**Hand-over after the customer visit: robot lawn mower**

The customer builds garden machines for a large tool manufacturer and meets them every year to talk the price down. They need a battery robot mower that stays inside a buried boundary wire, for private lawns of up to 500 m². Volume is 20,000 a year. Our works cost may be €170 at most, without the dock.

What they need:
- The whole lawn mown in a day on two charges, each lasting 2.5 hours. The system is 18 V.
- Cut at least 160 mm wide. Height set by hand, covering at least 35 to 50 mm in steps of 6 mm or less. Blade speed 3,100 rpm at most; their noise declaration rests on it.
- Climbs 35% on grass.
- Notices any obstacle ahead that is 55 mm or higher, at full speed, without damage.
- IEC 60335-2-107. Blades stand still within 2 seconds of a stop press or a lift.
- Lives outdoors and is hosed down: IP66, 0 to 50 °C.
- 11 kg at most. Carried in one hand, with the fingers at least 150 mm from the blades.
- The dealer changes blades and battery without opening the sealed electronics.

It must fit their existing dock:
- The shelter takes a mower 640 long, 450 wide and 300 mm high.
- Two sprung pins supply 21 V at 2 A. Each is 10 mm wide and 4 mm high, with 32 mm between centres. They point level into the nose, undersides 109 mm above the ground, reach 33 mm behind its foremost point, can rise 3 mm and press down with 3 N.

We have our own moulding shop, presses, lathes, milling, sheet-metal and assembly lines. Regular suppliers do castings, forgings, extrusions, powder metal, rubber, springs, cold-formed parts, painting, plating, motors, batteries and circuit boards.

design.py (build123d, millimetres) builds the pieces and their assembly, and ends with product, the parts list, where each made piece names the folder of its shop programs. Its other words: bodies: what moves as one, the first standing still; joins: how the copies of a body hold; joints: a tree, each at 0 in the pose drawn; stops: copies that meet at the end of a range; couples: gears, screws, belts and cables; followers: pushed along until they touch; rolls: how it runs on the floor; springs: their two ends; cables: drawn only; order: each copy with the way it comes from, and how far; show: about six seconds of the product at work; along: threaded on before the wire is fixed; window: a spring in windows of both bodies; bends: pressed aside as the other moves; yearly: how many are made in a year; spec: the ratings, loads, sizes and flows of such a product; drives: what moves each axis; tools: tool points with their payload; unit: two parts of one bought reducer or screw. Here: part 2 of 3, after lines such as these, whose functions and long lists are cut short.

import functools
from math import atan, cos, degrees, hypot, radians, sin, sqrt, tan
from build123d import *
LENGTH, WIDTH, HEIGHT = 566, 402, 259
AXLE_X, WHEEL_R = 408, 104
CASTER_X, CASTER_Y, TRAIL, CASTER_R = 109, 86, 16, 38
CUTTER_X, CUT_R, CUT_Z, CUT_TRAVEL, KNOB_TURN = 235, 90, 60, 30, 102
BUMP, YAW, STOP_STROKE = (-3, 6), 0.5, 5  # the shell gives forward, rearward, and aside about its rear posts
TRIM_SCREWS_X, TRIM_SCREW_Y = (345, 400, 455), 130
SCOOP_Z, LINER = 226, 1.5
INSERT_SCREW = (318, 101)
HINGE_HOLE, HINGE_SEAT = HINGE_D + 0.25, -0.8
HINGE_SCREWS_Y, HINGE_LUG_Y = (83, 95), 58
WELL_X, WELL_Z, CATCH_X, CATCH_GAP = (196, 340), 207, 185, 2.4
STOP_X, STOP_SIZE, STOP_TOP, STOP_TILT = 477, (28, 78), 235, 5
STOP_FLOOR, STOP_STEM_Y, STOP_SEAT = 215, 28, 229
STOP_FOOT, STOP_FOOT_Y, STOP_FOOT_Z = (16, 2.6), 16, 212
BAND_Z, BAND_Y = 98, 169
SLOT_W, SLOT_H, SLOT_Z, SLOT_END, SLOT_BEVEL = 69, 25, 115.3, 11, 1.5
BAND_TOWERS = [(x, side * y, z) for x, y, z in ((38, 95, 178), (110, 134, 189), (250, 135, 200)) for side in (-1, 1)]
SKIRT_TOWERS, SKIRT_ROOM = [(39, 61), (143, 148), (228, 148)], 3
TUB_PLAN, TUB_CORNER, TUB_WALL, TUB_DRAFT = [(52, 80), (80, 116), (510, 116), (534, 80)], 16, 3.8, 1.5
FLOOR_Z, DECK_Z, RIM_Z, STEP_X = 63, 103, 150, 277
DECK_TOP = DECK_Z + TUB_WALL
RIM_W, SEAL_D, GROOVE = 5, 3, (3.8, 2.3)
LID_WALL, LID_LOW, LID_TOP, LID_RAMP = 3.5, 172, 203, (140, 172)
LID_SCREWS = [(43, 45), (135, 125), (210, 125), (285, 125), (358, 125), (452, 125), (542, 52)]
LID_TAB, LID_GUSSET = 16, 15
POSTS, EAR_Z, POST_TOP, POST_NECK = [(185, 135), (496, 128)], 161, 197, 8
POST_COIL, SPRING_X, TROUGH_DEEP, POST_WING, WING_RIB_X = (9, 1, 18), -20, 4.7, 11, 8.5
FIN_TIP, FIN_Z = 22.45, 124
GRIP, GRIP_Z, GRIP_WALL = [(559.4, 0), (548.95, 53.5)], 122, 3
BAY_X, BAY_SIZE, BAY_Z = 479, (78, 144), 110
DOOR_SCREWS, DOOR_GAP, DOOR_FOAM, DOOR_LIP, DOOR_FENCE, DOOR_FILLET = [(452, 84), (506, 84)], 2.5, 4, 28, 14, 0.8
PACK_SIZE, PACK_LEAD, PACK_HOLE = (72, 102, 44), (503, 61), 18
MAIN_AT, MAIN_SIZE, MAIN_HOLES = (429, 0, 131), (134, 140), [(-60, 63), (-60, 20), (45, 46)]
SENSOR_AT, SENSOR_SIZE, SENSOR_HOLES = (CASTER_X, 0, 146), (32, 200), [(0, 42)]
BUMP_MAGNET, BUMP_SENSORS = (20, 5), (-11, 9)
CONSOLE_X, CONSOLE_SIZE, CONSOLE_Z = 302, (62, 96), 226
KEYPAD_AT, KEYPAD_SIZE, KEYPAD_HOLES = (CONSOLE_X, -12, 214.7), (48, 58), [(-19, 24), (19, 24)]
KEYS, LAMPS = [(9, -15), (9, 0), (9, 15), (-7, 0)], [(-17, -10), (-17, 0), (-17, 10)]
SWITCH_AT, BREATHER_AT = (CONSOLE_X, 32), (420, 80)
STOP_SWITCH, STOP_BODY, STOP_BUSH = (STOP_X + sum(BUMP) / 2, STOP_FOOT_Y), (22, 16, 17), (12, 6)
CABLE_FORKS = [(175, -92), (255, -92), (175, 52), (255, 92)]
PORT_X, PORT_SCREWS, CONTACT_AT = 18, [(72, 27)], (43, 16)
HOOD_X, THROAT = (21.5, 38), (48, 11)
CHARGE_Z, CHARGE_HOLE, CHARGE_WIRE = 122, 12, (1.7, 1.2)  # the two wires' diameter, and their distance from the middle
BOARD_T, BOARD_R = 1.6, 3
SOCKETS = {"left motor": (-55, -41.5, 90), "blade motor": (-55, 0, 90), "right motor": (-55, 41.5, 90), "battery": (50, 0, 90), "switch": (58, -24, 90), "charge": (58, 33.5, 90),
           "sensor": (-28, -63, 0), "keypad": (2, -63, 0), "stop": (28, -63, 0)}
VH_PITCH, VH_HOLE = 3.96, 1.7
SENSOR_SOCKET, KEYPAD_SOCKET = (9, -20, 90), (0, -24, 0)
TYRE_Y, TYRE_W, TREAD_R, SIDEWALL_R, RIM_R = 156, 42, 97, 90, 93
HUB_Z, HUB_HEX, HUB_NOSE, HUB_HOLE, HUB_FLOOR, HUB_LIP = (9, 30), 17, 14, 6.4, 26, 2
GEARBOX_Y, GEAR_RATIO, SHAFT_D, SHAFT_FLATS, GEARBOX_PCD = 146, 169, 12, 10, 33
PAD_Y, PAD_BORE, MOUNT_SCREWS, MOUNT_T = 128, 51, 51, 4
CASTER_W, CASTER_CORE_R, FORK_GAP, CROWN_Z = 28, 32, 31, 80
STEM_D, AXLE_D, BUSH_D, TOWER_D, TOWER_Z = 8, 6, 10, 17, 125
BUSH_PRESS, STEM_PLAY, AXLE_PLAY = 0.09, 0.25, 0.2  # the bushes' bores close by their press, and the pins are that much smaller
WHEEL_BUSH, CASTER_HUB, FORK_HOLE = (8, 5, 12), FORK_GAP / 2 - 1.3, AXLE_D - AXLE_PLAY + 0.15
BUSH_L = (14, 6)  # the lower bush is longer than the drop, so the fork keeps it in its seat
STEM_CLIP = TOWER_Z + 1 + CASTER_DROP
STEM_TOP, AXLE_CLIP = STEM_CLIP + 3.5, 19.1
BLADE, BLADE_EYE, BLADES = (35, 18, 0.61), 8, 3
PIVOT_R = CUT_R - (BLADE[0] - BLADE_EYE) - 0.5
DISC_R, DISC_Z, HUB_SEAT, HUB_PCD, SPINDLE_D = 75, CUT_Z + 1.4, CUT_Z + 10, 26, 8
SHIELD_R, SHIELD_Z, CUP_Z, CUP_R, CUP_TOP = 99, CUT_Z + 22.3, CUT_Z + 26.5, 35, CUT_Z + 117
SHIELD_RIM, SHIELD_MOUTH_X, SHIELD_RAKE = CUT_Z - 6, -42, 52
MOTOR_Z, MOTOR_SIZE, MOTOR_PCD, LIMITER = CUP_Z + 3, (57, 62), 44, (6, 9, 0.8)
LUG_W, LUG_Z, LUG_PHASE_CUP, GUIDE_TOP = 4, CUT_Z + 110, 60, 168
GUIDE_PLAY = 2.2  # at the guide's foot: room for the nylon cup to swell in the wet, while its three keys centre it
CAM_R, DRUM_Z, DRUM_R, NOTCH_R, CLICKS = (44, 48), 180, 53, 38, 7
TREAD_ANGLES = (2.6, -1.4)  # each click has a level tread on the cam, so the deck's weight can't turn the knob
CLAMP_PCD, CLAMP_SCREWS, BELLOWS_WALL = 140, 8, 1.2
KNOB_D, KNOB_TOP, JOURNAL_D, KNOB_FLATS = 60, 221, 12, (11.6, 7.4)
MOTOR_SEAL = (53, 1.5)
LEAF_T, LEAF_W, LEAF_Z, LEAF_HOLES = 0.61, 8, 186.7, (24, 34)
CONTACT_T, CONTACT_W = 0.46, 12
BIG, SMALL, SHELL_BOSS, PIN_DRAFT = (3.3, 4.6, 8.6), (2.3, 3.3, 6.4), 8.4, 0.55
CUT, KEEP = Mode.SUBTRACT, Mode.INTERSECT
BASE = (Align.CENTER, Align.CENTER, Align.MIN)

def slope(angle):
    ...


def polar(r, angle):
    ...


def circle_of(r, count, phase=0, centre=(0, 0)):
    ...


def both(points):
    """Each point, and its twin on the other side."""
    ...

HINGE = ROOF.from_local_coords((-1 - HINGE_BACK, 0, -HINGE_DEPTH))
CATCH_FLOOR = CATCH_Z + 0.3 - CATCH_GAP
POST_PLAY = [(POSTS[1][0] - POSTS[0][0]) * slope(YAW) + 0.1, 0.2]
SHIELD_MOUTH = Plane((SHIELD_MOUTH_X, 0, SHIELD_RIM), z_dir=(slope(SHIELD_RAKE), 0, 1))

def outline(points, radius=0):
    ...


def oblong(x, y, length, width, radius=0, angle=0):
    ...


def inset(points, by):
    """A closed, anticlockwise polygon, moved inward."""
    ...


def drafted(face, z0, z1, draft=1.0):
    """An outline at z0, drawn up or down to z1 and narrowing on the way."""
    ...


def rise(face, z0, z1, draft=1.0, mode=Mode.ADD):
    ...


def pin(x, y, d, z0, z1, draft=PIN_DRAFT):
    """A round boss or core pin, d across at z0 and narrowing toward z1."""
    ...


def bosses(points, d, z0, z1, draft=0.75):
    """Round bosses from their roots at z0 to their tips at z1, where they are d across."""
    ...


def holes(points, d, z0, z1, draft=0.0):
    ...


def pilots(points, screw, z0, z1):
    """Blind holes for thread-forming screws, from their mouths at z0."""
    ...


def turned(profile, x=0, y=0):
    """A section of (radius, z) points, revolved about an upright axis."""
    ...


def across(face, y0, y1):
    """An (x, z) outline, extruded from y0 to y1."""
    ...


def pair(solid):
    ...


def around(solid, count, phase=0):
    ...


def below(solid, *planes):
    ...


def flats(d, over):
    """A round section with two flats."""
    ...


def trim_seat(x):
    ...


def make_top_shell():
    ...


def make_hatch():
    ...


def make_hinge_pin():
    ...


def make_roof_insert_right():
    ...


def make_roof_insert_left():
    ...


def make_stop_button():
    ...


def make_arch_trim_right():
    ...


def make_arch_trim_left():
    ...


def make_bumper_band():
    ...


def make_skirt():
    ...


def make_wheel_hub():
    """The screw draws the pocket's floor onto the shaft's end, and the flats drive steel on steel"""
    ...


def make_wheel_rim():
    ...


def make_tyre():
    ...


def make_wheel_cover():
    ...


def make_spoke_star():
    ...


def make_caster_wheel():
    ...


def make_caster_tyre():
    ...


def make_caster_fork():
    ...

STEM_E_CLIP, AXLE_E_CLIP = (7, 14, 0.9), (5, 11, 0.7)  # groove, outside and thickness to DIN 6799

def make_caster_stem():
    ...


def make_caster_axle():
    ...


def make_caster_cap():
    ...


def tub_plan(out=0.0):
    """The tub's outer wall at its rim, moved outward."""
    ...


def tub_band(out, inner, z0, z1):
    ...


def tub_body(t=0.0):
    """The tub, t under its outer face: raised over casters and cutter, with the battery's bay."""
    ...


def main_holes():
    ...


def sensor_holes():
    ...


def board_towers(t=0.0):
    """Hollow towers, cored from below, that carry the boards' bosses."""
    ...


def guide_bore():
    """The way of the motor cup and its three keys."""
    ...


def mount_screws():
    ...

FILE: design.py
def on_axle(side, y):
    """The place of a drive part, y from the centre plane; its z points outward."""
    return Location((AXLE_X, side * y, WHEEL_R), (-90 * side, 0, 0))


def charge_hole(out=5):
    return Solid.make_cylinder(CHARGE_HOLE / 2, out + 9, Plane((TUB_PLAN[0][0] - out, 0, CHARGE_Z), z_dir=(1, 0, 0)))


def grip():
    """A pocket on the tail for four fingers, open below; its lip also stops the shell when that is pushed forward."""
    (apex, _), (corner, half), wall = *GRIP, TUB_PLAN[-1][0]
    plan = [(wall - 20, -half), (corner, -half), (apex, 0), (corner, half), (wall - 20, half)]
    with BuildPart() as pocket:
        rise(outline(plan, 5), RIM_Z, GRIP_Z, 0.55)
        rise(outline(inset(plan, GRIP_WALL), 2), GRIP_Z, RIM_Z - 3, 0.55, CUT)
        split(bisect_by=Plane.YZ.offset(wall - TUB_WALL / 2), keep=Keep.TOP)
        fillet([e for e in pocket.faces().sort_by(Axis.Z)[0].edges() if e.center().X > wall], 1)
    return pocket.part


def seal_groove():
    return tub_band(GROOVE[0] / 2 + 0.6, 0.6 - GROOVE[0] / 2, RIM_Z - GROOVE[1], RIM_Z)


def clamp_screws(x=0):
    return circle_of(CLAMP_PCD / 2, CLAMP_SCREWS, 180 / CLAMP_SCREWS, (x, 0))


def deck_screws():
    return [*clamp_screws(CUTTER_X), *both(PORT_SCREWS)]


def floor_pilots():
    """The blind holes of the screws that come from below."""
    rows = ((deck_screws(), SMALL[0], DECK_Z, DECK_Z + 10.6), (both(DOOR_SCREWS), BIG[0], FLOOR_Z, FLOOR_Z + 12.5))
    return [pin(x, y, d, z0, z1) for points, d, z0, z1 in rows for x, y in points]


def pad_bore():
    return pin(0, 0, PAD_BORE, 0, TUB_PLAN[1][1] - 8.2 - PAD_Y, 0.55)


def make_chassis_tub():
    inner_floor, wall_y = FLOOR_Z + TUB_WALL, TUB_PLAN[1][1]
    with BuildPart() as ribs:
        # Cradles for the gearmotors, and ribs across the floor and through the caster towers
        for y in (-62, 62):
            rise(oblong(AXLE_X - 6, y, 74, 2.8), inner_floor - 1, WHEEL_R - 23)
        rise(oblong(AXLE_X - 6, 0, 150, 2.8), inner_floor - 1, WHEEL_R - 23)
        for x in (CASTER_X, 150, STEP_X - 62):
            rise(oblong(x, 0, 2.6, 2 * wall_y + 10), DECK_TOP - 1, DECK_TOP + 7)
        rise(oblong(120, 0, 150, 2.6), DECK_TOP - 1, DECK_TOP + 7)
        for x, y in both([(CASTER_X - 8, CASTER_Y)]):
            rise(oblong(x, y, 100, 2.8), DECK_TOP - 1, DECK_TOP + 10)
        holes([(CUTTER_X, 0)], 2 * CAM_R[1] + 3, DECK_Z, RIM_Z)
        add(tub_body(TUB_WALL / 2), mode=KEEP)
    with BuildPart() as tub:
        add(tub_body())
        add(tub_body(TUB_WALL), mode=CUT)
        add(ribs.part)
        # Two fins stop the band at the end of a bump, and spare the posts
        wall = TUB_PLAN[0][0] + 2
        add(pair(drafted(oblong((FIN_TIP + wall) / 2, LID_SCREWS[0][1], wall - FIN_TIP, 3.4), RIM_Z, FIN_Z, 0.55)))
        add(grip())
        # Rim with the seal's groove, and the lid's bosses outside it
        add(tub_band(RIM_W, -TUB_WALL / 2, RIM_Z - 3, RIM_Z))
        add(tub_band(GROOVE[0] / 2 + 2.6, -TUB_WALL / 2, RIM_Z - 5.2, RIM_Z - 3))
        add([twin for x, y in LID_SCREWS[1:-1] for twin in pair(drafted(oblong(x, y - 6.5, 3, 9), RIM_Z - 1, RIM_Z - 14))])
        bosses(both(LID_SCREWS), BIG[2], RIM_Z, RIM_Z - 16.5)
        add(seal_groove(), mode=CUT)
        pilots(both(LID_SCREWS), BIG, RIM_Z, RIM_Z - 14)
        # Caster towers, the cup's guide, and the ring that centres the cam
        bosses(both([(CASTER_X, CASTER_Y)]), TOWER_D, DECK_TOP - 1, TOWER_Z)
        for d, z0, z1 in ((BUSH_D - BUSH_PRESS, DECK_Z, DECK_Z + BUSH_L[0] + 0.2), (BUSH_D - BUSH_PRESS, TOWER_Z, TOWER_Z - BUSH_L[1] - 0.2), (BUSH_D - 1, DECK_Z, TOWER_Z)):
            holes(both([(CASTER_X, CASTER_Y)]), d, z0, z1)
        bosses([(CUTTER_X, 0)], 2 * CUP_R + GUIDE_PLAY + 6.7, DECK_TOP - 1, GUIDE_TOP, 0.55)
        add(turned([(CAM_R[1] + 0.5, DECK_TOP - 1), (CAM_R[1] + 3.3, DECK_TOP - 1), (CAM_R[1] + 3.1, DECK_TOP + 6), (CAM_R[1] + 1.2, DECK_TOP + 6), (CAM_R[1] + 0.6, DECK_TOP + 5)], CUTTER_X))
        add(guide_bore(), mode=CUT)
        # Bosses for boards, bellows clamp, charging port and battery door
        add(board_towers())
        add(board_towers(2.5), mode=CUT)
        for points, root, top in ((main_holes()[:4], MAIN_AT[2] - 12, MAIN_AT[2]), (main_holes()[4:], BAY_Z + 2, MAIN_AT[2]), (sensor_holes(), SENSOR_AT[2] - 12, SENSOR_AT[2])):
            bosses(points, SMALL[2], root, top)
            pilots(points, SMALL, top, top - 10.5)
        bosses(deck_screws(), SMALL[2], DECK_TOP - 1, DECK_Z + 12.6)
        bosses(both(DOOR_SCREWS), BIG[2], inner_floor - 1, FLOOR_Z + 15)
        add(floor_pilots(), mode=CUT)
        holes([PACK_LEAD], PACK_HOLE, BAY_Z - 1, BAY_Z + 6, PIN_DRAFT)
        # Forks that guide the leads
        add([drafted(oblong(x, y + side * 3.8, 8, 2.4), DECK_TOP - 1, DECK_TOP + 16) for x, y in CABLE_FORKS for side in (-1, 1)])
        # Seats of the two drive mounts
        depth = wall_y - 3.2 - PAD_Y
        seat = [pin(0, 0, PAD_BORE + 8.4, depth, -1.2, 1), *(pin(x, y, BIG[2] + 0.4, depth, 0) for x, y in mount_screws())]
        bores = [pad_bore(), *(pin(x, y, BIG[0], 0, -13) for x, y in mount_screws())]
        add([on_axle(side, PAD_Y) * part for side in (-1, 1) for part in seat])
        add([*(on_axle(side, PAD_Y) * part for side in (-1, 1) for part in bores), charge_hole()], mode=CUT)
    return tub.part


def make_lid_seal():
    path = tub_plan(0.6).outer_wire()
    with BuildPart() as seal:
        add(Solid.sweep(Face(Wire.make_circle(SEAL_D / 2, Plane(path @ 0, z_dir=path % 0))), path))
    return seal.part


def lid_body(t=0.0):
    """The lid, t under its outer face: low over the nose, with a console under the hatch."""
    shift = t * slope(22)
    side = outline([(0, RIM_Z - 1), (LENGTH, RIM_Z - 1), (LENGTH, LID_TOP - t), (LID_RAMP[1] + shift, LID_TOP - t), (LID_RAMP[0] + shift, LID_LOW - t), (0, LID_LOW - t)])
    console = drafted(oblong(CONSOLE_X, 0, CONSOLE_SIZE[0] - 1.6 * t, CONSOLE_SIZE[1] - 1.6 * t, 8 - t), LID_TOP - 6, CONSOLE_Z - t * 2.5 / LID_WALL, 2)
    return (drafted(tub_plan(-t), RIM_Z, LID_TOP + 1, TUB_DRAFT) & across(side, -WIDTH, WIDTH)).fuse(console)


def on_keypad(points):
    return [(KEYPAD_AT[0] + x, KEYPAD_AT[1] + y) for x, y in points]


def trough(x, y, play, way):
    """Half the window of a post's spring, with a lead-in at each end; way is 1 in the post and -1 in the lid."""
    half = [(POST_COIL[2] / 2 + 0.95, EAR_Z), (POST_COIL[2] / 2 + 0.04, EAR_Z + way * 0.9), (POST_COIL[2] / 2, EAR_Z + way * TROUGH_DEEP)]
    side = outline([*((x + SPRING_X + end, z) for end, z in half), *((x + SPRING_X - end, z) for end, z in half[::-1])])
    return across(side, y - 20, y + 20) & drafted(oblong(x + SPRING_X, y, 40, POST_COIL[0] + 0.2 + 2 * play), EAR_Z, EAR_Z + way * 6, 0.55)


def post_ears():
    """Each post's place, and its play to either side."""
    return [(x, side * y, play) for (x, y), play in zip(POSTS, POST_PLAY) for side in (-1, 1)]


def ear_hollows():
    return [drafted(oblong(x + SPRING_X, y, POST_COIL[2], POST_COIL[0] + 2 * play), RIM_Z, EAR_Z - TROUGH_DEEP - 2.4) for x, y, play in post_ears()]


def lid_tab():
    """A screw's tab between two gussets; the wall stands toward -y."""
    gusset = Solid.extrude(Plane.YZ * outline([(-10, RIM_Z + 1), (1, RIM_Z + 1), (1, RIM_Z + LID_WALL), (-10, RIM_Z + LID_GUSSET)]), (LID_TAB, 0, 0))
    gusset &= drafted(oblong(LID_TAB / 2 - 1.8, 0, 2.4, 40), RIM_Z, RIM_Z + LID_GUSSET + 1)
    return drafted(oblong(0, -4, LID_TAB, 18, 3.5), RIM_Z, RIM_Z + LID_WALL).fuse(gusset, gusset.mirror(Plane.YZ))


def make_chassis_lid():
    under = LID_TOP - LID_WALL
    with BuildPart() as ribs:
        for x in (350, 400, 450):
            rise(oblong(x, 0, 2.4, WIDTH), under + 1, under - 9)
        for y in (-60, 60):
            rise(oblong(440, y, 200, 2.4), under + 1, under - 9)
        add(lid_body(LID_WALL / 2), mode=KEEP)
    with BuildPart() as lid:
        add(lid_body())
        rise(tub_plan(RIM_W), RIM_Z, RIM_Z + 3)
        facing = [90, *[0] * (len(LID_SCREWS) - 2), -90]
        add([twin for (x, y), angle in zip(LID_SCREWS, facing) for twin in pair(Pos(x, y) * Rot(0, 0, angle) * lid_tab())])
        # Ears for the shell's posts, tied to the wall; the front ones let the shell swing aside
        front, rear, wall_y = SPRING_X - POST_COIL[2] / 2 - 3, POST_NECK / 2 + BUMP[1] + 4.2, TUB_PLAN[1][1] - 2
        for (x, y), play in zip(POSTS, POST_PLAY):
            half, middle = POST_COIL[0] / 2 + play + 3, x + (front + rear) / 2
            add(pair(drafted(oblong(middle, y, rear - front, 2 * half, 2), RIM_Z, EAR_Z)))
            add(pair(drafted(oblong(middle, (wall_y + y - half + 2) / 2, rear - front - 1, y - half + 2 - wall_y), RIM_Z, RIM_Z + 2.6)))
            for rib in (front + 3.5, (front + rear) / 2, rear - 3.5):
                add(pair(drafted(oblong(x + rib, (wall_y + y - half + 2) / 2, 2.6, y - half + 2 - wall_y), RIM_Z + 1, EAR_Z - 1)))
        add(lid_body(LID_WALL), mode=CUT)
        add(ribs.part)
        add([*(trough(x, y, play, -1) for x, y, play in post_ears()), *ear_hollows()], mode=CUT)
        for x, y, play in post_ears():
            rise(oblong(x + sum(BUMP) / 2, y, POST_NECK + BUMP[1] - BUMP[0] + 2.6, POST_NECK + 2 * play), EAR_Z, RIM_Z - 1, 0.55, CUT)
        holes(both(LID_SCREWS), BIG[1], RIM_Z - 1, RIM_Z + 5)
        # The knob's bearing with its O-ring seat, and the ticks of the height scale
        bosses([(CUTTER_X, 0)], JOURNAL_D + 7.5, under + 1, under - 6)
        holes([(CUTTER_X, 0)], JOURNAL_D + 0.25, under - 7, LID_TOP)
        holes([(CUTTER_X, 0)], JOURNAL_D + 3.2, LID_TOP, LID_TOP - 2.7)
        ticks = [Rot(0, 0, 45 + k * KNOB_TURN / (CLICKS - 1)) * drafted(oblong(KNOB_D / 2 + 6, 0, 7 - 2 * (k % 2), 1.2), LID_TOP, LID_TOP - 0.5, 0) for k in range(CLICKS)]
        add([Pos(CUTTER_X, 0) * tick for tick in ticks], mode=CUT)
        # Bosses for the detent and the keypad board
        for points, root, tip in (([(CUTTER_X - NOTCH_R, -y) for y in LEAF_HOLES], under + 1, LEAF_Z + LEAF_T), (on_keypad(both(KEYPAD_HOLES)), CONSOLE_Z - 1.5, KEYPAD_AT[2] + BOARD_T)):
            bosses(points, SMALL[2], root, tip)
            pilots(points, SMALL, tip, min(root + 0.6, tip + 11))
        # Windows for keys, lamps, switches and breather
        holes(both([STOP_SWITCH]), STOP_BUSH[0] + 0.3, LID_TOP + 1, under - 1, PIN_DRAFT)
        holes(on_keypad(KEYS), 12.6, CONSOLE_Z + 1, CONSOLE_Z - 4)
        holes(on_keypad(LAMPS), 3.4, CONSOLE_Z + 1, CONSOLE_Z - 4)
        rise(oblong(*SWITCH_AT, 19.1, 12.8), CONSOLE_Z - 4, CONSOLE_Z + 1, 0, CUT)
        holes([BREATHER_AT], 8, LID_TOP + 1, under - 1)
    return lid.part


def make_keypad_film():
    with BuildPart() as film:
        rise(oblong(0, 0, KEYPAD_SIZE[0] + 2, KEYPAD_SIZE[1], 4), 0, 0.15, 0)
    return film.part


def make_shell_post():
    front = SPRING_X - POST_COIL[2] / 2 - 2.6
    with BuildPart() as post:
        rise(oblong((front + POST_WING + 0.5) / 2, 0, POST_WING + 0.5 - front, 22, 2), EAR_Z, EAR_Z + 2.4)
        rise(oblong(SPRING_X, 0, POST_COIL[2] + 4.4, POST_COIL[0] + 5, 1.5), EAR_Z + 1, EAR_Z + TROUGH_DEEP + 2.2)
        # Two wings stiffen it, and their tips take the shell's boss between them
        rise(oblong(0, 0, 2 * POST_WING, 2.8), EAR_Z + 1, POST_TOP + 4, 0.55)
        add(trough(0, 0, 0.2, 1), mode=CUT)
        holes([(0, 0)], SHELL_BOSS + 3.4, POST_TOP + 4, POST_TOP, 20)
        bosses([(0, 0)], 9.2, EAR_Z + 1, POST_TOP, 0.55)
        rise(oblong(0, 0, POST_NECK, POST_NECK, 1), EAR_Z, RIM_Z - 0.3, 0.55)
        chamfer(post.faces().sort_by(Axis.Z)[0].edges(), 0.5)
        holes([(0, 0)], BIG[1] + 0.6, POST_TOP, EAR_Z, PIN_DRAFT)
        holes([(0, 0)], BIG[1] + 0.17, RIM_Z - 1, EAR_Z, PIN_DRAFT)
    return post.part


def door_plan():
    return oblong(0, 0, BAY_SIZE[0] + 16, 2 * DOOR_SCREWS[0][1] + 14, 12)


def door_holes():
    return [(x - BAY_X, y) for x, y in both(DOOR_SCREWS)]


def make_battery_door():
    with BuildPart() as door:
        rise(door_plan(), 0, -3.5, 2)
        # A deep lip holds the door flat on its gasket; it and two lower fences place the pack, ribs carry it, and collars limit the gasket's squeeze
        rise(oblong(0, 0, BAY_SIZE[0] - 0.6, BAY_SIZE[1] - 0.6, 3.6), 0, DOOR_LIP)
        rise(oblong(0, 0, PACK_SIZE[0] + 1, BAY_SIZE[1] - 5, 1.5), DOOR_LIP, 0, PIN_DRAFT, CUT)
        for side in (-1, 1):
            rise(oblong(0, side * (PACK_SIZE[1] / 2 + 1.5), BAY_SIZE[0] - 3, 2.4), 0, DOOR_FENCE)
        for x in (-30, 0, 30):
            rise(oblong(x, 0, 2.2, PACK_SIZE[1] + 3), 0, DOOR_GAP)
        fillet([e for e in door.edges() if abs(e.center().Z) < 0.01 and abs(e.center().X) < BAY_SIZE[0] / 2 and abs(e.center().Y) < BAY_SIZE[1] / 2], DOOR_FILLET)
        bosses(door_holes(), 7.6, 0, DOOR_GAP)
        holes(door_holes(), BIG[1], -4, DOOR_GAP)
    return door.part


def make_door_gasket():
    with BuildPart() as gasket:
        rise(oblong(0, 0, BAY_SIZE[0] + 14, BAY_SIZE[1] + 14, 10), 0, DOOR_FOAM, 0)
        rise(oblong(0, 0, *BAY_SIZE, 4), 0, DOOR_FOAM, 0, CUT)
    return gasket.part


def make_battery_pad():
    with BuildPart() as pad:
        rise(oblong(0, 0, 40, 90, 4), 0, DOOR_FOAM, 0)
    return pad.part


def port_funnel(start=PORT_X - 1):
    """From the size of the band's slot to the throat; its floor drains forward."""
    def section(x):
        part = (HOOD_X[1] - x) / (HOOD_X[1] - HOOD_X[0])
        width, top, floor = THROAT[0] + part * (SLOT_W - THROAT[0]), DECK_Z + THROAT[1] + part * (SLOT_H - THROAT[1]), DECK_Z - (HOOD_X[1] - x) * slope(0.6)
        return (Plane.YZ.offset(x) * oblong(0, (top + floor) / 2, width, top - floor)).outer_wire()
    return Solid.make_loft([section(start), section(HOOD_X[1])], ruled=True)


def make_charging_port():
    back, end = TUB_PLAN[0][0] - 1, PORT_SCREWS[0][0] + 6
    with BuildPart() as port:
        rise(oblong((PORT_X + end) / 2, 0, end - PORT_X, SLOT_W + 9, 2), DECK_Z, DECK_Z - 3)
        # A hood leads the dock's pins down and inward onto the contacts, and a fin parts the poles
        plan = [(HOOD_X[0], SLOT_W / 2 + 3.1), (HOOD_X[1], THROAT[0] / 2 + 3.1)]
        roof = Plane((HOOD_X[1], 0, DECK_Z + THROAT[1]), z_dir=(SLOT_H - THROAT[1], 0, HOOD_X[1] - HOOD_X[0])).offset(2.4)
        add(below(drafted(outline([*((x, -y) for x, y in plan), *plan[::-1]]), DECK_Z - 1, RIM_Z), roof))
        add(pair(drafted(oblong((HOOD_X[1] + back - 1) / 2, THROAT[0] / 2 + 1.6, back + 1 - HOOD_X[1], 2.4), DECK_Z - 1, DECK_Z + 9)))
        add(port_funnel(), mode=CUT)
        fin = drafted(outline([(PORT_X + 2, -1), (back, -1.5), (back, 1.5), (PORT_X + 2, 1)]), DECK_Z - 1, DECK_Z + 7)
        add(below(fin, Plane((HOOD_X[1], 0, DECK_Z + 7), z_dir=(-0.3, 0, 1))))
        # Each contact lies between two ribs, on a brass insert
        bosses(both([CONTACT_AT]), 8, DECK_Z - 2, DECK_Z - 7.5)
        holes(both([CONTACT_AT]), 4, DECK_Z, DECK_Z - 5.5)
        holes(both(PORT_SCREWS), SMALL[1], DECK_Z + 1, DECK_Z - 4)
        for x, y in both([CONTACT_AT]):
            for side in (-1, 1):
                rise(oblong(x + 1, y + side * (CONTACT_W / 2 + 1.65), 7, 3), DECK_Z, DECK_Z + 1.5)
    return port.part


def strip(lengths, bends, t, width, radius):
    """A bent strip that starts at the origin along +x, underside on z = 0; a positive bend turns up."""
    low, high, at, way = [], [], Vector(0, 0), 0
    for length, bend in zip(lengths, [*bends, 0]):
        along, up = Vector(polar(1, way)), Vector(polar(1, way + 90))
        low.append(Edge.make_line(at, at + along * length))
        high.append(Edge.make_line(at + up * t, at + along * length + up * t))
        at += along * length
        if bend:
            centre = at + up * (radius + t if bend > 0 else -radius)
            swing = lambda point, part: centre + (point - centre).rotate(Axis.Z, bend * part)
            low.append(Edge.make_three_point_arc(at, swing(at, 0.5), swing(at, 1)))
            high.append(Edge.make_three_point_arc(at + up * t, swing(at + up * t, 0.5), swing(at + up * t, 1)))
            at, way = swing(at, 1), way + bend
    return across(Face(Wire([*low, Edge.make_line(low[-1] @ 1, high[-1] @ 1), *high, Edge.make_line(high[0] @ 0, low[0] @ 0)])), -width / 2, width / 2)


# The charging contact is a stiff bow whose free end presses on the port's floor; the dock's sprung pins wipe over it
CONTACT_STRIP, CONTACT_HOLE = ([8.5, 10, 11], [40, -80], CONTACT_T, CONTACT_W, 1.5), 4.5
LEAF_STRIP, LEAF_END = ([LEAF_HOLES[1] - 3.7, 3.6, 2], [-45, 90], LEAF_T, LEAF_W, 3.7), 4.5
LEAF_EYES = [LEAF_END + LEAF_HOLES[1] - y for y in LEAF_HOLES]


def make_charging_contact():
    with BuildPart() as contact:
        add(strip(*CONTACT_STRIP))
        holes([(CONTACT_HOLE, 0)], 3.2, -1, 1)
    return contact.part


def make_drive_mount():
    flange = PAD_Y - GEARBOX_Y
    with BuildPart() as mount:
        rise(oblong(0, 0, MOUNT_SCREWS + 13, MOUNT_SCREWS + 13, 6.5), flange, flange + MOUNT_T)
        add(turned([(0, flange), (0, 10.5), (11.6, 10.5), (11.8, MOUNT_T), (24, MOUNT_T), (25, MOUNT_T - 1), (25.4, flange + 1), (PAD_BORE / 2 - 0.2, flange), (PAD_BORE / 2 - 0.3, flange - 4.4), (PAD_BORE / 2 - 0.9, flange - 5), (0, flange - 5)]))
        gusset = across(outline([(23, flange + 1), (31.5, flange + 1), (31.5, flange + MOUNT_T), (24.5, 0), (23, 0)]), -3, 3)
        add(around(gusset & drafted(oblong(27, 0, 20, 2.8), flange + 1, 1), 4))
        # Room for the gearbox and its pilot, and the seat of the shaft seal
        add(turned([(0, flange - 5), (22.2, flange - 5), (21.4, 0), (10, 0), (9.55, 0.5), (9.55, 2.8), (7, 2.8), (7, 5), (9.46, 5), (9.46, 10), (10, 10.5), (0, 10.5)]), mode=CUT)
        holes(circle_of(GEARBOX_PCD / 2, 4, 45), 4.5, -1, MOUNT_T + 1)
        holes(mount_screws(), BIG[1], flange - 1, flange + MOUNT_T + 1)
    return mount.part


def make_mount_gasket():
    with BuildPart() as gasket:
        add(turned([(PAD_BORE / 2, 0), (PAD_BORE / 2 + 5, 0), (PAD_BORE / 2 + 5, 1.5), (PAD_BORE / 2, 1.5)]))
    return gasket.part


# Cutter and height mechanism; most pieces lie about the spindle, at their height over the lawn

def make_motor_cup():
    spread = (CUP_TOP - CUP_Z) * slope(0.55)
    with BuildPart() as cup:
        add(turned([(0, CUP_Z), (CUP_R - 0.6, CUP_Z), (CUP_R, CUP_Z + 0.6), (CUP_R + spread, CUP_TOP), (0, CUP_TOP)]))
        # Three keys run in the tub's guide, and end in lugs that ride on the cam
        add(around(drafted(oblong(CUP_R + 1.8, 0, 7.4, LUG_W + 0.6), CUP_TOP, CUP_Z + 35, 0.55), 3, LUG_PHASE_CUP))
        with BuildSketch(Plane.YZ.offset(CUP_R), mode=Mode.PRIVATE) as lug:
            Polygon((-LUG_W / 2 + 0.02, LUG_Z), (LUG_W / 2 - 0.02, LUG_Z), (LUG_W / 2 + 0.05, CUP_TOP), (-LUG_W / 2 - 0.05, CUP_TOP), align=None)
            fillet(lug.vertices().group_by(Axis.Y)[0], LUG_W / 2 - 0.05)
        add(around(Solid.extrude(lug.sketch.face(), (CAM_R[1], 0, 0)) & pin(0, 0, 2 * CAM_R[1] + 1.2, CUP_TOP, LUG_Z - 1, 1), 3, LUG_PHASE_CUP))
        holes([(0, 0)], 2 * (CUP_R + spread - 3.2), CUP_TOP, MOTOR_Z, 0.55)
        groove, floor = MOTOR_SEAL[0] / 2 - 0.1, MOTOR_Z - 1.15
        add(turned([(groove, floor), (groove + 2, floor), (groove + 2, MOTOR_Z), (groove, MOTOR_Z)]), mode=CUT)
        holes([(0, 0)], 25.15, CUP_Z - 1, MOTOR_Z + 1)
        holes(circle_of(MOTOR_PCD / 2, 4, 45), LIMITER[0] + 0.3, CUP_Z - 1, MOTOR_Z + 1)
    return cup.part


def cam_window():
    """The room over one flight of treads and ramps; a lug meets its two ends."""
    knees = [(edge - k * KNOB_TURN / (CLICKS - 1), LUG_Z - k * CUT_TRAVEL / (CLICKS - 1)) for k in range(CLICKS) for edge in TREAD_ANGLES]
    knees[0], knees[-1] = (6, LUG_Z), (-KNOB_TURN - 6, LUG_Z - CUT_TRAVEL)
    inner, outer, top = CAM_R[0] - 2, CAM_R[1] + 2, DRUM_Z + 10
    ramp = Solid.make_loft([(Rot(0, 0, angle) * (Plane.XZ * outline([(inner, z), (outer, z), (outer, top), (inner, top)]))).outer_wire() for angle, z in knees], ruled=True)
    ends = []
    for angle, side, z in ((0, 1, LUG_Z), (-KNOB_TURN, -1, LUG_Z - CUT_TRAVEL)):
        out = Vector(polar(1, angle + side * 90))
        ends.append(Plane(out * (LUG_W / 2 + 0.03) + Vector(0, 0, z + LUG_W / 2), z_dir=out + Vector(0, 0, -slope(0.75))))
    return below(ramp, *ends)


def tenons(grow=0.0):
    return around(drafted(oblong(sum(CAM_R) / 2, 0, 2.6 + 2 * grow, 8 + 2 * grow), DRUM_Z, DRUM_Z + 3, 0), 3, LUG_PHASE_CUP + (120 - KNOB_TURN) / 2)


def make_height_cam():
    lean = (DRUM_Z - DECK_TOP) * slope(0.52)
    with BuildPart() as cam:
        add(turned([(CAM_R[0] + 0.2, DECK_TOP), (CAM_R[1], DECK_TOP), (CAM_R[1] - lean, DRUM_Z), (CAM_R[0] + 0.2 + lean, DRUM_Z)]))
        add(around(cam_window(), 3, LUG_PHASE_CUP), mode=CUT)
        add(tenons(-0.2))
    return cam.part


def make_height_drum():
    top, shoulder = DRUM_Z + 3, LID_TOP - LID_WALL - 6.2
    with BuildPart() as drum:
        add(turned([(0, DRUM_Z), (DRUM_R - 2.8, DRUM_Z), (DRUM_R - 2.4, DRUM_Z - 24), (DRUM_R, DRUM_Z - 24), (DRUM_R - 0.4, top - 1), (DRUM_R - 1.4, top), (7.7, top), (7.5, shoulder),
                    (JOURNAL_D / 2 + 0.05, shoulder), (JOURNAL_D / 2 - 0.05, LID_TOP), (JOURNAL_D / 2 - 0.6, LID_TOP + 0.6), (0, LID_TOP + 0.6)]))
        rise(flats(*KNOB_FLATS), LID_TOP, KNOB_TOP - 6.5, 0.55)
        add(around(drafted(oblong(DRUM_R, 0, 2.6, 2.4), DRUM_Z - 24, DRUM_Z), 24))
        holes([(0, 0)], 8, DRUM_Z, LID_TOP - 5, 2)
        pilots([(0, 0)], BIG, KNOB_TOP - 6.5, LID_TOP - 3)
        add(tenons(-0.08), mode=CUT)
        # A window for the motor's lead, and a notch for each click, 5 mm of height apart
        with BuildSketch() as window:
            SlotArc(Edge.make_circle(22, start_angle=-KNOB_TURN - 4, end_angle=4), 12)
        rise(window.face(), DRUM_Z - 1, top + 1, 0, CUT)
        notch = Plane.YZ.offset(NOTCH_R - 4.6) * outline([(0, top - 1.5), (3.5, top + 0.5), (-3.5, top + 0.5)])
        for k in range(CLICKS):
            add(Rot(0, 0, 180 - k * KNOB_TURN / (CLICKS - 1)) * Solid.extrude(notch, (9.2, 0, 0)), mode=CUT)
    return drum.part


def make_height_knob():
    foot, r = LID_TOP + 0.6, KNOB_D / 2
    with BuildPart() as knob:
        add(turned([(r - 2.4, foot), (r, foot), (r - 0.6, KNOB_TOP - 2), (r - 2.4, KNOB_TOP), (5.4, KNOB_TOP), (5, KNOB_TOP - 3.7), (0, KNOB_TOP - 3.7), (0, foot), (8.7, foot), (9, KNOB_TOP - 2.6), (r - 3, KNOB_TOP - 2.6)]))
        add(around(drafted(oblong(r - 0.5, 0, 2.6, 3, 1), foot, KNOB_TOP - 3), 18, 45))
        rise(outline([polar(r - 1.5, 39), polar(r + 3.5, 45), polar(r - 1.5, 51)]), foot, foot + 2.5, 0)
        rise(flats(*(size + 0.25 for size in KNOB_FLATS)), LID_TOP, KNOB_TOP - 6.5, 0.55, CUT)
        add(turned([(0, foot), (JOURNAL_D / 2 + 0.2, foot), (JOURNAL_D / 2 - 0.6, foot + 0.8), (0, foot + 0.8)]), mode=CUT)
        holes([(0, 0)], BIG[1], foot, KNOB_TOP)
    return knob.part


def make_detent_spring():
    with BuildPart() as leaf:
        add(strip(*LEAF_STRIP))
        holes([(x, 0) for x in LEAF_EYES], 3.2, -1, 1)
    return leaf.part


# Five walls of 45 Shore A take about 2 N over the whole travel, a fifth of the deck's weight; a ridged bead at each end is squeezed by a fifth, the inner one in a groove
BELLOWS_FOLDS, BELLOWS_RISE, BEADS = [38, 60, 60, 43, 43, 60, 60, 43, 43], 1.8, (2.6, 2)
BEAD_GROOVE = (2.8, 0.9)
BELLOWS_Z = (CUP_Z - 0.6, DECK_Z - 0.8)
BELLOWS_LINE = [(31, BELLOWS_Z[0]), *((r, BELLOWS_Z[0] + k * BELLOWS_RISE) for k, r in enumerate(BELLOWS_FOLDS)), (64, BELLOWS_Z[1])]


def make_bellows():
    with BuildPart() as bellows:
        with BuildSketch(Plane.XZ):
            with BuildLine():
                Polyline(*BELLOWS_LINE)
                offset(amount=BELLOWS_WALL / 2, kind=Kind.INTERSECTION)
            make_face()
            for end, bead in zip(((BELLOWS_LINE[0][0], BELLOWS_Z[0] - BEAD_GROOVE[1] / 2), BELLOWS_LINE[-1]), BEADS):
                with Locations(end):
                    RegularPolygon(bead / 2, 6, rotation=30)
        revolve(axis=Axis.Z)
    return bellows.part


def make_bellows_clamp():
    with BuildPart() as clamp:
        bead, floor = BELLOWS_LINE[-1][0], DECK_Z - 0.8 * BEADS[1]
        add(turned([(bead - 3.2, DECK_Z - 3.6), (CLAMP_PCD / 2 + 4.4, DECK_Z - 3.6), (CLAMP_PCD / 2 + 4.5, DECK_Z), (bead + 1.5, DECK_Z), (bead + 1.5, floor), (bead - 3.2, floor)]))
        holes(clamp_screws(), SMALL[1], DECK_Z + 1, DECK_Z - 5)
    return clamp.part


def make_blade_shield():
    """At the sides and rear its rim reaches 6 mm below the blades; the front is open, so that the grass meets them upright."""
    top, knee, bead = SHIELD_Z + 3, CUT_Z + 12, BELLOWS_LINE[0][0]
    with BuildPart() as shield:
        add(turned([(9, SHIELD_Z), (75, SHIELD_Z), (SHIELD_R - 3.2, knee - 1.4), (SHIELD_R - 2.8, SHIELD_RIM), (SHIELD_R, SHIELD_RIM), (SHIELD_R - 0.4, knee), (76, top), (28, top), (28, CUP_Z), (9, CUP_Z)]))
        split(bisect_by=SHIELD_MOUTH, keep=Keep.TOP)
        # A ring round the hub forms the labyrinth, and a groove holds the bellows' bead
        add(turned([(27.6, SHIELD_Z + 1), (27.9, SHIELD_Z - 5), (29.9, SHIELD_Z - 5), (30.2, SHIELD_Z + 1)]))
        add(turned([(bead + side * BEAD_GROOVE[0] / 2, z) for side, z in ((-1, top), (-1, top - BEAD_GROOVE[1]), (1, top - BEAD_GROOVE[1]), (1, top))]), mode=CUT)
        holes(circle_of(MOTOR_PCD / 2, 4, 45), LIMITER[0] + 0.3, CUP_Z + 1, SHIELD_Z - 1, PIN_DRAFT)
    return shield.part


HUB_SECTION = [(7, -2.5), (7, 0), (18, 0), (18, 8), (8, 8), (8, CUP_Z - 0.5 - HUB_SEAT)]
HUB_CHAMFER, HUB_FILLET, HUB_HOLES, KEY_W, KEYWAY_R = 0.4, 0.4, circle_of(HUB_PCD / 2, 3, 60), 2, 5

def make_blade_hub():
    low, high = HUB_SECTION[0][1], HUB_SECTION[-1][1]
    with BuildPart() as hub:
        add(turned([(0, low), *HUB_SECTION, (0, high)]))
        holes([(0, 0)], SPINDLE_D, low, high)
        fillet([e for e in hub.edges().filter_by(GeomType.CIRCLE) if low + 1 < e.center().Z < high - 1 and e.radius < HUB_PCD / 2], HUB_FILLET)
        chamfer([e for e in hub.edges().filter_by(GeomType.CIRCLE) if not low + 1 < e.center().Z < high - 1 or e.radius > HUB_PCD / 2], HUB_CHAMFER)
        rise(oblong(KEYWAY_R / 2, 0, KEYWAY_R, KEY_W), low, high, 0, CUT)  # keyway to DIN 6885
        holes(HUB_HOLES, 4, low, high)
    return hub.part


def make_blade_disc():
    with BuildPart() as disc:
        add(turned([(7.06, HUB_SEAT - 3.5), (36, HUB_SEAT - 3.5), (48, DISC_Z), (DISC_R, DISC_Z), (DISC_R - 0.2, DISC_Z + 6), (DISC_R - 2.4, DISC_Z + 6), (DISC_R - 2.6, DISC_Z + 3.2), (49, DISC_Z + 3.2), (37, HUB_SEAT), (7.5, HUB_SEAT), (7.06, HUB_SEAT - 0.5)]))
        bosses(circle_of(PIVOT_R, BLADES), 10.5, DISC_Z + 2, DISC_Z + 10.5)
        add(around(drafted(oblong(57, 0, 33, 2.2), DISC_Z + 3, DISC_Z + 6), BLADES, 60))
        holes(circle_of(PIVOT_R, BLADES), 5, DISC_Z, DISC_Z + 8.5)
        holes(HUB_HOLES, 4.5, HUB_SEAT + 1, HUB_SEAT - 5)
    return disc.part


BLADE_BEVEL, BLADE_HOLE = 20, 6.2


def make_blade():
    length, width, t = BLADE
    with BuildPart() as blade:
        rise(oblong(length / 2 - BLADE_EYE, 0, length, width, 1), 0, t, 0)
        split(bisect_by=Plane((0, width / 2, 0), z_dir=(0, slope(BLADE_BEVEL), 1)), keep=Keep.BOTTOM)
        split(bisect_by=Plane((0, -width / 2, 0), z_dir=(0, -slope(BLADE_BEVEL), 1)), keep=Keep.BOTTOM)
        holes([(0, 0)], BLADE_HOLE, -1, 1)
    return blade.part


BLADE_SCREW = dict(head=(10, 3), shoulder=(6, DISC_Z - CUT_Z), thread=(4, 7), key=(3, 2))
BLADE_RELIEF = (3.1, 1.2)


def make_blade_screw():
    (head_d, head_h), (neck_d, neck_h), (d, length), (key, deep) = BLADE_SCREW.values()
    with BuildPart() as screw:
        add(turned([(0, -head_h), (head_d / 2 - 0.8, -head_h), (head_d / 2, 0.8 - head_h), (head_d / 2, 0), (neck_d / 2, 0), (neck_d / 2, neck_h), (d / 2, neck_h), (d / 2, neck_h + length), (0, neck_h + length)]))
        add(turned([(BLADE_RELIEF[0] / 2, neck_h), (d, neck_h), (d, neck_h + BLADE_RELIEF[1]), (BLADE_RELIEF[0] / 2, neck_h + BLADE_RELIEF[1])]), mode=CUT)
        with BuildSketch(Plane.XY.offset(-head_h)):
            RegularPolygon(key / 2, 6, major_radius=False)
        extrude(amount=deep, mode=CUT)
    return screw.part


def board(size, mounts):
    with BuildPart() as plate:
        rise(oblong(0, 0, *size, BOARD_R), 0, BOARD_T, 0)
        holes(both(mounts), 3.2, 0, BOARD_T)
    return plate.part


def make_main_board():
    """The battery's and the switch's sockets are JST VH: pins at 3.96 in holes of 1.7."""
    pins = [(SOCKETS[name][0], SOCKETS[name][1] + (k - (count - 1) / 2) * VH_PITCH) for name, count in (("battery", 3), ("switch", 2)) for k in range(count)]
    with BuildPart() as plate:
        add(board(MAIN_SIZE, MAIN_HOLES))
        holes(pins, VH_HOLE, 0, BOARD_T)
    return plate.part


def make_sensor_board():
    return board(SENSOR_SIZE, SENSOR_HOLES)


def make_keypad_board():
    return board(KEYPAD_SIZE, KEYPAD_HOLES)


def coil(outer, wire, length):
    """A compression spring at its fitted length."""
    with BuildPart() as spring:
        add(turned([(outer / 2 - wire, 0), (outer / 2, 0), (outer / 2, length), (outer / 2 - wire, length)]))
    return spring.part


STOP_COIL = (10, 0.7, STOP_SEAT - STOP_FLOOR)


def make_post_spring():
    return coil(*POST_COIL)


def make_stop_spring():
    return coil(*STOP_COIL)


# Bought units and standard parts

def lathe_part(*sections):
    with BuildPart() as part:
        add([turned(section) for section in sections])
    return part.part


def ring(bore, outer, height):
    return lathe_part([(bore / 2, 0), (outer / 2, 0), (outer / 2, height), (bore / 2, height)])


def pan_screw(d, length, head, height, point=0.0):
    tip = [(0.1 * d, -length), (d / 2, point - length)] if point else [(d / 2 - 0.45, -length), (d / 2, 0.45 - length)]
    return lathe_part([(0, -length), *tip, (d / 2, 0), (head / 2, 0), (head / 2, 0.55 * height), (0.32 * head, height), (0, height)])


def e_clip(groove, outer, t):
    with BuildPart() as clip:
        add(ring(groove, outer, t))
        rise(oblong(outer / 2, 0, outer, 0.85 * groove), 0, t, 0, CUT)
    return clip.part


def heat_insert(d, length):
    return lathe_part([(d / 2, -length), (d / 2 + 0.5, -length), (d / 2 + 0.5, 0), (d / 2, 0)])


def magnet(d, height):
    return lathe_part([(0, 0), (d / 2, 0), (d / 2, height), (0, height)])


def bush(bore, outer, length, flange):
    r = bore / 2 + 0.03
    return lathe_part([(r, -1), (flange / 2, -1), (flange / 2, 0), (outer / 2, 0), (outer / 2, length - 0.5), (outer / 2 - 0.4, length), (r, length)])


def make_limiter():
    """It bears on the motor's face, so that the screw's load passes the plastic by."""
    (outer, flange, t), length = LIMITER, MOTOR_Z - SHIELD_Z
    return lathe_part([(2.15, -t), (flange / 2, -t), (flange / 2, 0), (outer / 2, 0), (outer / 2, length - 0.3), (outer / 2 - 0.3, length), (2.15, length)])


def o_ring(bore, cord):
    with BuildPart() as seal:
        Torus((bore + cord) / 2, cord / 2)
    return seal.part


def grommet(hole, wall, wire, places):
    """A push-in grommet, moulded on its lead: a flange, and a tapered barb behind the wall. Its hole passes the lead's plug."""
    r = hole / 2
    with BuildPart() as seal:
        add(turned([(0, -2), (r + 1, -2), (r + 1.5, -1.2), (r + 1.5, 0), (r + 0.1, 0), (r + 0.1, wall), (r + 0.3, wall), (r - 0.6, wall + 2), (0, wall + 2)]))
        holes(places, wire, -2, wall + 2)
    return seal.part


def plug(length, width, height):
    """A socket on the board, drawn in one with its keyed plug"""
    with BuildPart() as mated:
        Box(length, width, 0.6 * height, align=BASE)
        Box(length - 1.6, width - 1.4, height, align=BASE)
        with Locations((0, width / 2, 0.4 * height)):
            Box(3.5, 2.2, 0.5 * height, align=BASE)
    return mated.part


GEARBOX_L, WHEEL_MOTOR_L, SHAFT_END = 56, 55, TYRE_Y + HUB_FLOOR - GEARBOX_Y
PLUG_H, PACK_PLUG = {"power": 16.5, "signal": 10}, (-18, PACK_SIZE[1] / 2 + 4, 24)


def make_wheel_gearbox():
    with BuildPart() as gearbox:
        add(turned([(SHAFT_D / 2 + 0.03, 2.6), (9.5, 2.6), (9.5, 0), (20.5, 0), (21, -0.5), (21, -18), (18, -20), (18, 4 - GEARBOX_L), (21, 4 - GEARBOX_L), (21, -GEARBOX_L),
                    (14.5, -GEARBOX_L), (14.5, -21), (SHAFT_D / 2 + 0.03, -21)]))
        holes(circle_of(GEARBOX_PCD / 2, 4, 45), 4, 0, -10)
    return gearbox.part


def make_wheel_shaft():
    """The output shaft, drawn in one with the three stages of planets"""
    shoulder = TYRE_Y + HUB_Z[0] - 1 - GEARBOX_Y
    with BuildPart() as shaft:
        add(turned([(0, shoulder), (SHAFT_D / 2, shoulder), (SHAFT_D / 2, -21.1), (13.5, -21.1), (13.5, -25), (4, -25), (4, -33), (13.5, -33), (13.5, -36), (4, -36), (4, -44), (13.5, -44), (13.5, -47), (0, -47)]))
        for z in (-25, -36, -47):
            add([pin(x, y, 9.6, z, z - 7.5, 0) for x, y in circle_of(9.2, 3, z * 4)])
        rise(flats(SHAFT_D, SHAFT_FLATS), shoulder, SHAFT_END, 0)
        holes([(0, 0)], 6, SHAFT_END, SHAFT_END - 18)
    return shaft.part


def make_wheel_motor():
    back = -GEARBOX_L - WHEEL_MOTOR_L
    return lathe_part([(2.53, -GEARBOX_L), (21, -GEARBOX_L), (21, back + 2), (19, back), (0, back), (0, back + 3), (2.53, back + 3), (2.53, back + 10), (10.5, back + 10), (10.5, -GEARBOX_L - 7), (2.53, -GEARBOX_L - 7)])


def make_wheel_motor_rotor():
    back = -GEARBOX_L - WHEEL_MOTOR_L
    return lathe_part([(0, back + 3.1), (2.5, back + 3.1), (2.5, back + 12), (10, back + 12), (10, -GEARBOX_L - 9), (2.5, -GEARBOX_L - 9), (2.5, 0.1 - GEARBOX_L), (3.9, 0.1 - GEARBOX_L), (3.9, -48), (0, -48)])


def make_blade_motor():
    r, top = MOTOR_SIZE[0] / 2, MOTOR_Z + MOTOR_SIZE[1]
    with BuildPart() as motor:
        add(turned([(5.03, MOTOR_Z - 2.5), (12.5, MOTOR_Z - 2.5), (12.5, MOTOR_Z), (r, MOTOR_Z), (r, top - 2), (r - 2, top), (0, top), (0, top - 3), (5.03, top - 3), (5.03, top - 11), (15, top - 11), (15, MOTOR_Z + 10), (5.03, MOTOR_Z + 10)]))
        holes(circle_of(MOTOR_PCD / 2, 4, 45), 4, MOTOR_Z, MOTOR_Z + 10)
    return motor.part


def make_shaft_key():
    with BuildPart() as key:
        with Locations((SPINDLE_D / 2 - 0.2, 0, HUB_SEAT + 9)):
            Box(KEY_W, KEY_W, 8 + 2, align=(Align.CENTER,) * 3)
    return key.part


def make_blade_motor_rotor():
    top, end, shoulder = MOTOR_Z + MOTOR_SIZE[1], HUB_SEAT - 2, HUB_SEAT + HUB_SECTION[-1][1]
    with BuildPart() as rotor:
        add(turned([(0, end), (SPINDLE_D / 2 - 0.3, end), (SPINDLE_D / 2 - 0.01, end + 0.3), (SPINDLE_D / 2 - 0.01, shoulder), (5, shoulder), (5, MOTOR_Z + 10.1), (14.5, MOTOR_Z + 10.1), (14.5, top - 12), (5, top - 12), (5, top - 3.1), (0, top - 3.1)]))
        add(make_shaft_key(), mode=CUT)
        holes([(0, 0)], 4, end, end + 13)
    return rotor.part


def make_battery_pack():
    length, width, height = PACK_SIZE
    with BuildPart() as pack:
        for end in (-1, 1):
            rise(oblong(end * (length / 2 - 6), 0, 12, width, 3), 0, height - 2, 0)
        with Locations(Plane.YZ.offset(0) * Pos(0, height / 2 - 1)), GridLocations(19.4, 19.4, 5, 2):
            Cylinder(9.2, length - 7)
        with Locations((0, 0, height - 2)):
            Box(length, width - 10, 2, align=BASE)
        # Its socket, drawn in one with the lead's latched plug
        rise(oblong(PACK_PLUG[0] - 9, PACK_PLUG[1], 18, 9), PACK_PLUG[2] - 6, PACK_PLUG[2] + 6, 0)
    return pack.part


PLUNGER_D, PLUNGER_TOP, PLUNGER_TRAVEL = 6, STOP_FOOT_Z - 1 - (LID_TOP - LID_WALL), 5


def make_stop_switch():
    with BuildPart() as switch:
        rise(oblong(0, 0, *STOP_BODY[:2], 2), 0, -STOP_BODY[2], 0)
        add(pin(0, 0, STOP_BUSH[0], 0, STOP_BUSH[1], 0))
        holes([(0, 0)], PLUNGER_D + 0.1, STOP_BUSH[1], -2)
        holes([(0, 0)], PLUNGER_D + 3, -2, -4 - PLUNGER_TRAVEL)
    return switch.part


def make_stop_plunger():
    r = PLUNGER_D / 2
    return lathe_part([(0, -4), (r + 1.3, -4), (r + 1.3, -2), (r, -2), (r, PLUNGER_TOP - 0.5), (r - 0.5, PLUNGER_TOP), (0, PLUNGER_TOP)])


def make_stop_nut():
    with BuildPart() as nut:
        with BuildSketch():
            RegularPolygon(7, 6, major_radius=False)
            Circle(STOP_BUSH[0] / 2, mode=CUT)
        extrude(amount=2)
    return nut.part


def make_main_switch():
    with BuildPart() as switch:
        for length, width, z0, z1 in ((21, 15, 0, 2), (16.6, 10, 2, 4), (19, 12.7, 0, -11), (7.8, 4.8, -11, -17.1)):
            rise(oblong(0, 0, length, width), z0, z1, 0)
        # A sprung barb at each end catches under the panel
        add(around(across(outline([(9.4, -2.55), (10.05, -2.55), (9.4, -9)]), -3, 3), 2))
        add(around(across(outline([(7.6, -9.5), (8.6, -9.5), (8.6, -2.55), (9.6, -2.55), (9.6, -2), (7.6, -2)]), -7, 7), 2), mode=CUT)
    return switch.part


def make_tilt_sensor():
    with BuildPart() as sensor:
        Box(3, 3, 1, align=BASE)
    return sensor.part


def make_ring_terminal():
    with BuildPart() as terminal:
        add(ring(3.2, 6.4, 0.7))
        rise(oblong(4.4, 0, 3.6, 3.4), 0, 0.7, 0)
        add(pin(5, 0, 3.2, 0.2, 4, 0))
    return terminal.part


UP, SIDES = Rot(180, 0, 0), (-1, 1)
SPINDLE = Pos(CUTTER_X, 0, 0)
STEMS = [Pos(CASTER_X, side * CASTER_Y, 0) for side in SIDES]
WHEELS = [on_axle(side, TYRE_Y) for side in SIDES]
GEARBOXES = [on_axle(side, GEARBOX_Y) for side in SIDES]
CASTER_AXLES = [stem * Pos(TRAIL, 0, CASTER_R) * Rot(-90, 0, 0) for stem in STEMS]
PIVOTS = [SPINDLE * Rot(0, 0, 360 * k / BLADES) * Pos(PIVOT_R, 0, CUT_Z) for k in range(BLADES)]
MAIN_TOP, TERMINAL_TOP = MAIN_AT[2] + BOARD_T, DECK_Z + CONTACT_T + 0.7


def socket(name):
    x, y, angle = SOCKETS[name]
    return Location((MAIN_AT[0] + x, MAIN_AT[1] + y, MAIN_TOP), (0, 0, angle))


SENSOR_PLUG = Location((SENSOR_AT[0] + SENSOR_SOCKET[0], SENSOR_SOCKET[1], SENSOR_AT[2] + BOARD_T), (0, 0, SENSOR_SOCKET[2]))
KEYPAD_PLUG = Pos(*on_keypad([KEYPAD_SOCKET[:2]])[0], KEYPAD_AT[2]) * UP

if __name__ == "__main__":
    big, small, long = pan_screw(4.2, 16, 8, 3.5, 3.4), pan_screw(2.9, 9.5, 5.5, 2.4, 2.3), pan_screw(4.2, 60, 8, 3.5, 3.4)
    medium, short_m4 = pan_screw(2.9, 13, 5.5, 2.4, 2.3), pan_screw(4, 10, 8, 3.1)
    m4, m6 = pan_screw(4, 12, 8, 3.1), lathe_part([(0, -20), (3, -20), (3, 0), (5, 0), (5, 6), (0, 6)])
    hub, wheel_bush, limiter = make_wheel_hub(), bush(AXLE_D, *WHEEL_BUSH), make_limiter()
    wide_washer, small_magnet = ring(4.3, 12, 1), magnet(6, 3)
    rim, tyre, cover, star, mount, gasket = make_wheel_rim(), make_tyre(), make_wheel_cover(), make_spoke_star(), make_drive_mount(), make_mount_gasket()
    gearbox, shaft, motor, rotor = make_wheel_gearbox(), make_wheel_shaft(), make_wheel_motor(), make_wheel_motor_rotor()
    fork, stem, axle, cap, caster, caster_tyre = make_caster_fork(), make_caster_stem(), make_caster_axle(), make_caster_cap(), make_caster_wheel(), make_caster_tyre()
    post, post_spring, stop_spring, hinge_pin, contact = make_shell_post(), make_post_spring(), make_stop_spring(), make_hinge_pin(), make_charging_contact()
    blade, blade_screw, insert, terminal = make_blade(), make_blade_screw(), heat_insert(4, 6), make_ring_terminal()
    motor_plug, sensor_plug, keypad_plug = plug(15.6, 7.4, PLUG_H["power"]), plug(24.9, 5.8, PLUG_H["signal"]), plug(22.4, 5.8, PLUG_H["signal"])
    assembly = Compound(children=[
        Pos(0, 0, 0) * make_chassis_tub(),  # Chassis tub-1
        Pos(0, 0, RIM_Z - GROOVE[1] + SEAL_D / 2) * make_lid_seal(),  # Lid seal-1
        Pos(0, 0, 0) * make_chassis_lid(),  # Chassis lid-1
        *[Pos(x, y, RIM_Z + LID_WALL) * big for x, y in both(LID_SCREWS)],  # Lid screw
        Pos(0, 0, 0) * make_skirt(),  # Skirt-1
        *[Pos(x, y, BAND_Z - 3) * UP * big for x, y in both(SKIRT_TOWERS)],  # Skirt screw
        Pos(0, 0, 0) * make_top_shell(),  # Top shell-1
        Pos(0, 0, 0) * make_bumper_band(),  # Bumper band-1
        *[Pos(x, y, z - 3) * UP * big for x, y, z in BAND_TOWERS],  # Band screw
        Pos(0, 0, 0) * make_arch_trim_left(),  # Arch trim left-1
        Pos(0, 0, 0) * make_arch_trim_right(),  # Arch trim right-1
        *[Pos(x, side * TRIM_SCREW_Y, trim_seat(x) - 4.4) * UP * medium for side in SIDES for x in TRIM_SCREWS_X],  # Trim screw
        Pos(0, 0, 0) * make_roof_insert_left(),  # Roof insert left-1
        Pos(0, 0, 0) * make_roof_insert_right(),  # Roof insert right-1
        *[Pos(x, y, SCOOP_Z - 11) * UP * small for x, y in both([INSERT_SCREW])],  # Insert screw
        Pos(0, 0, 0) * make_hatch(),  # Hatch-1
        *[Pos(HINGE) * Rot(0, 0, turn) * hinge_pin for turn in (180, 0)],  # Hinge pin
        *[Pos(HINGE.X, side * y, HINGE.Z + HINGE_SEAT) * UP * small for side in SIDES for y in HINGE_SCREWS_Y],  # Hinge screw
        *[Pos(CATCH_X, 0, z) * small_magnet for z in (CATCH_FLOOR - 3, CATCH_FLOOR + CATCH_GAP)],  # Catch magnet
        Pos(CASTER_X, 0, LID_LOW + 2) * magnet(*BUMP_MAGNET),  # Bump magnet-1
        Pos(STOP_X, 0, 0) * make_stop_button(),  # Stop button-1
        *[Pos(x, y, STOP_FLOOR) * stop_spring for x, y in both([(STOP_X, STOP_STEM_Y)])],  # Stop spring
        *[Pos(x, y, STOP_FLOOR - 3.4) * ring(4.3, 9, 0.8) for x, y in both([(STOP_X, STOP_STEM_Y)])],  # Stop washer
        *[Pos(x, y, STOP_FLOOR - 3.4) * UP * small for x, y in both([(STOP_X, STOP_STEM_Y)])],  # Stop screw
        *[Pos(x, y, 0) * post for x, y in both(POSTS)],  # Shell post
        *[Pos(x + SPRING_X - POST_COIL[2] / 2, y, EAR_Z) * Rot(0, 90, 0) * post_spring for x, y in both(POSTS)],  # Post spring
        *[Pos(x, y, RIM_Z - 1.55) * ring(4.3, 20, 1.25) for x, y in both(POSTS[:1])],  # Front post washer
        *[Pos(x, y, RIM_Z - 1.3) * wide_washer for x, y in both(POSTS[1:])],  # Post washer
        *[Pos(x, side * y, RIM_Z - under) * UP * long for (x, y), under in zip(POSTS, (1.55, 1.3)) for side in SIDES],  # Post screw
        *[at * hub for at in WHEELS],  # Wheel hub
        *[at * rim for at in WHEELS],  # Wheel rim
        *[at * tyre for at in WHEELS],  # Tyre
        *[at * cover for at in WHEELS],  # Wheel cover
        *[at * star for at in WHEELS],  # Spoke star
        *[at * Pos(0, 0, HUB_Z[1]) * ring(6.4, 18, 1.6) for at in WHEELS],  # Wheel washer
        *[at * Pos(0, 0, HUB_Z[1] + 1.6) * m6 for at in WHEELS],  # Wheel screw with thread lock
        *[at * mount for at in GEARBOXES],  # Drive mount
        *[on_axle(side, PAD_Y - 1.35) * gasket for side in SIDES],  # Mount gasket
        *[on_axle(side, PAD_Y + MOUNT_T) * Pos(x, y) * big for side in SIDES for x, y in mount_screws()],  # Mount screw
        *[at * Pos(0, 0, 5) * ring(SHAFT_D, 19, 5) for at in GEARBOXES],  # Shaft seal
        *[at * gearbox for at in GEARBOXES],  # Wheel gearbox
        *[at * shaft for at in GEARBOXES],  # Wheel shaft
        *[at * motor for at in GEARBOXES],  # Wheel motor
        *[at * rotor for at in GEARBOXES],  # Wheel motor rotor
        *[at * Pos(x, y, MOUNT_T) * ring(4.1, 7.2, 1) for at in GEARBOXES for x, y in circle_of(GEARBOX_PCD / 2, 4, 45)],  # Sealing washer
        *[at * Pos(x, y, MOUNT_T + 1) * m4 for at in GEARBOXES for x, y in circle_of(GEARBOX_PCD / 2, 4, 45)],  # Gearbox screw with thread lock
        *[at * Pos(0, 0, DECK_Z) * bush(STEM_D, BUSH_D, BUSH_L[0], 15) for at in STEMS],  # Lower caster bush
        *[at * Pos(0, 0, TOWER_Z) * UP * bush(STEM_D, BUSH_D, BUSH_L[1], 15) for at in STEMS],  # Upper caster bush
        *[at * fork for at in STEMS],  # Caster fork
        *[at * Pos(0, 0, CROWN_Z) * stem for at in STEMS],  # Caster stem
        *[at * Pos(0, 0, STEM_CLIP) * e_clip(*STEM_E_CLIP) for at in STEMS],  # Stem clip
        *[at * Pos(0, 0, STEM_TOP) * small_magnet for at in STEMS],  # Lift magnet
        *[at * Pos(0, 0, TOWER_Z) * cap for at in STEMS],  # Caster cap
        *[at * caster for at in CASTER_AXLES],  # Caster wheel
        *[at * end * Pos(0, 0, -CASTER_HUB) * wheel_bush for at in CASTER_AXLES for end in (Pos(), UP)],  # Caster wheel bush
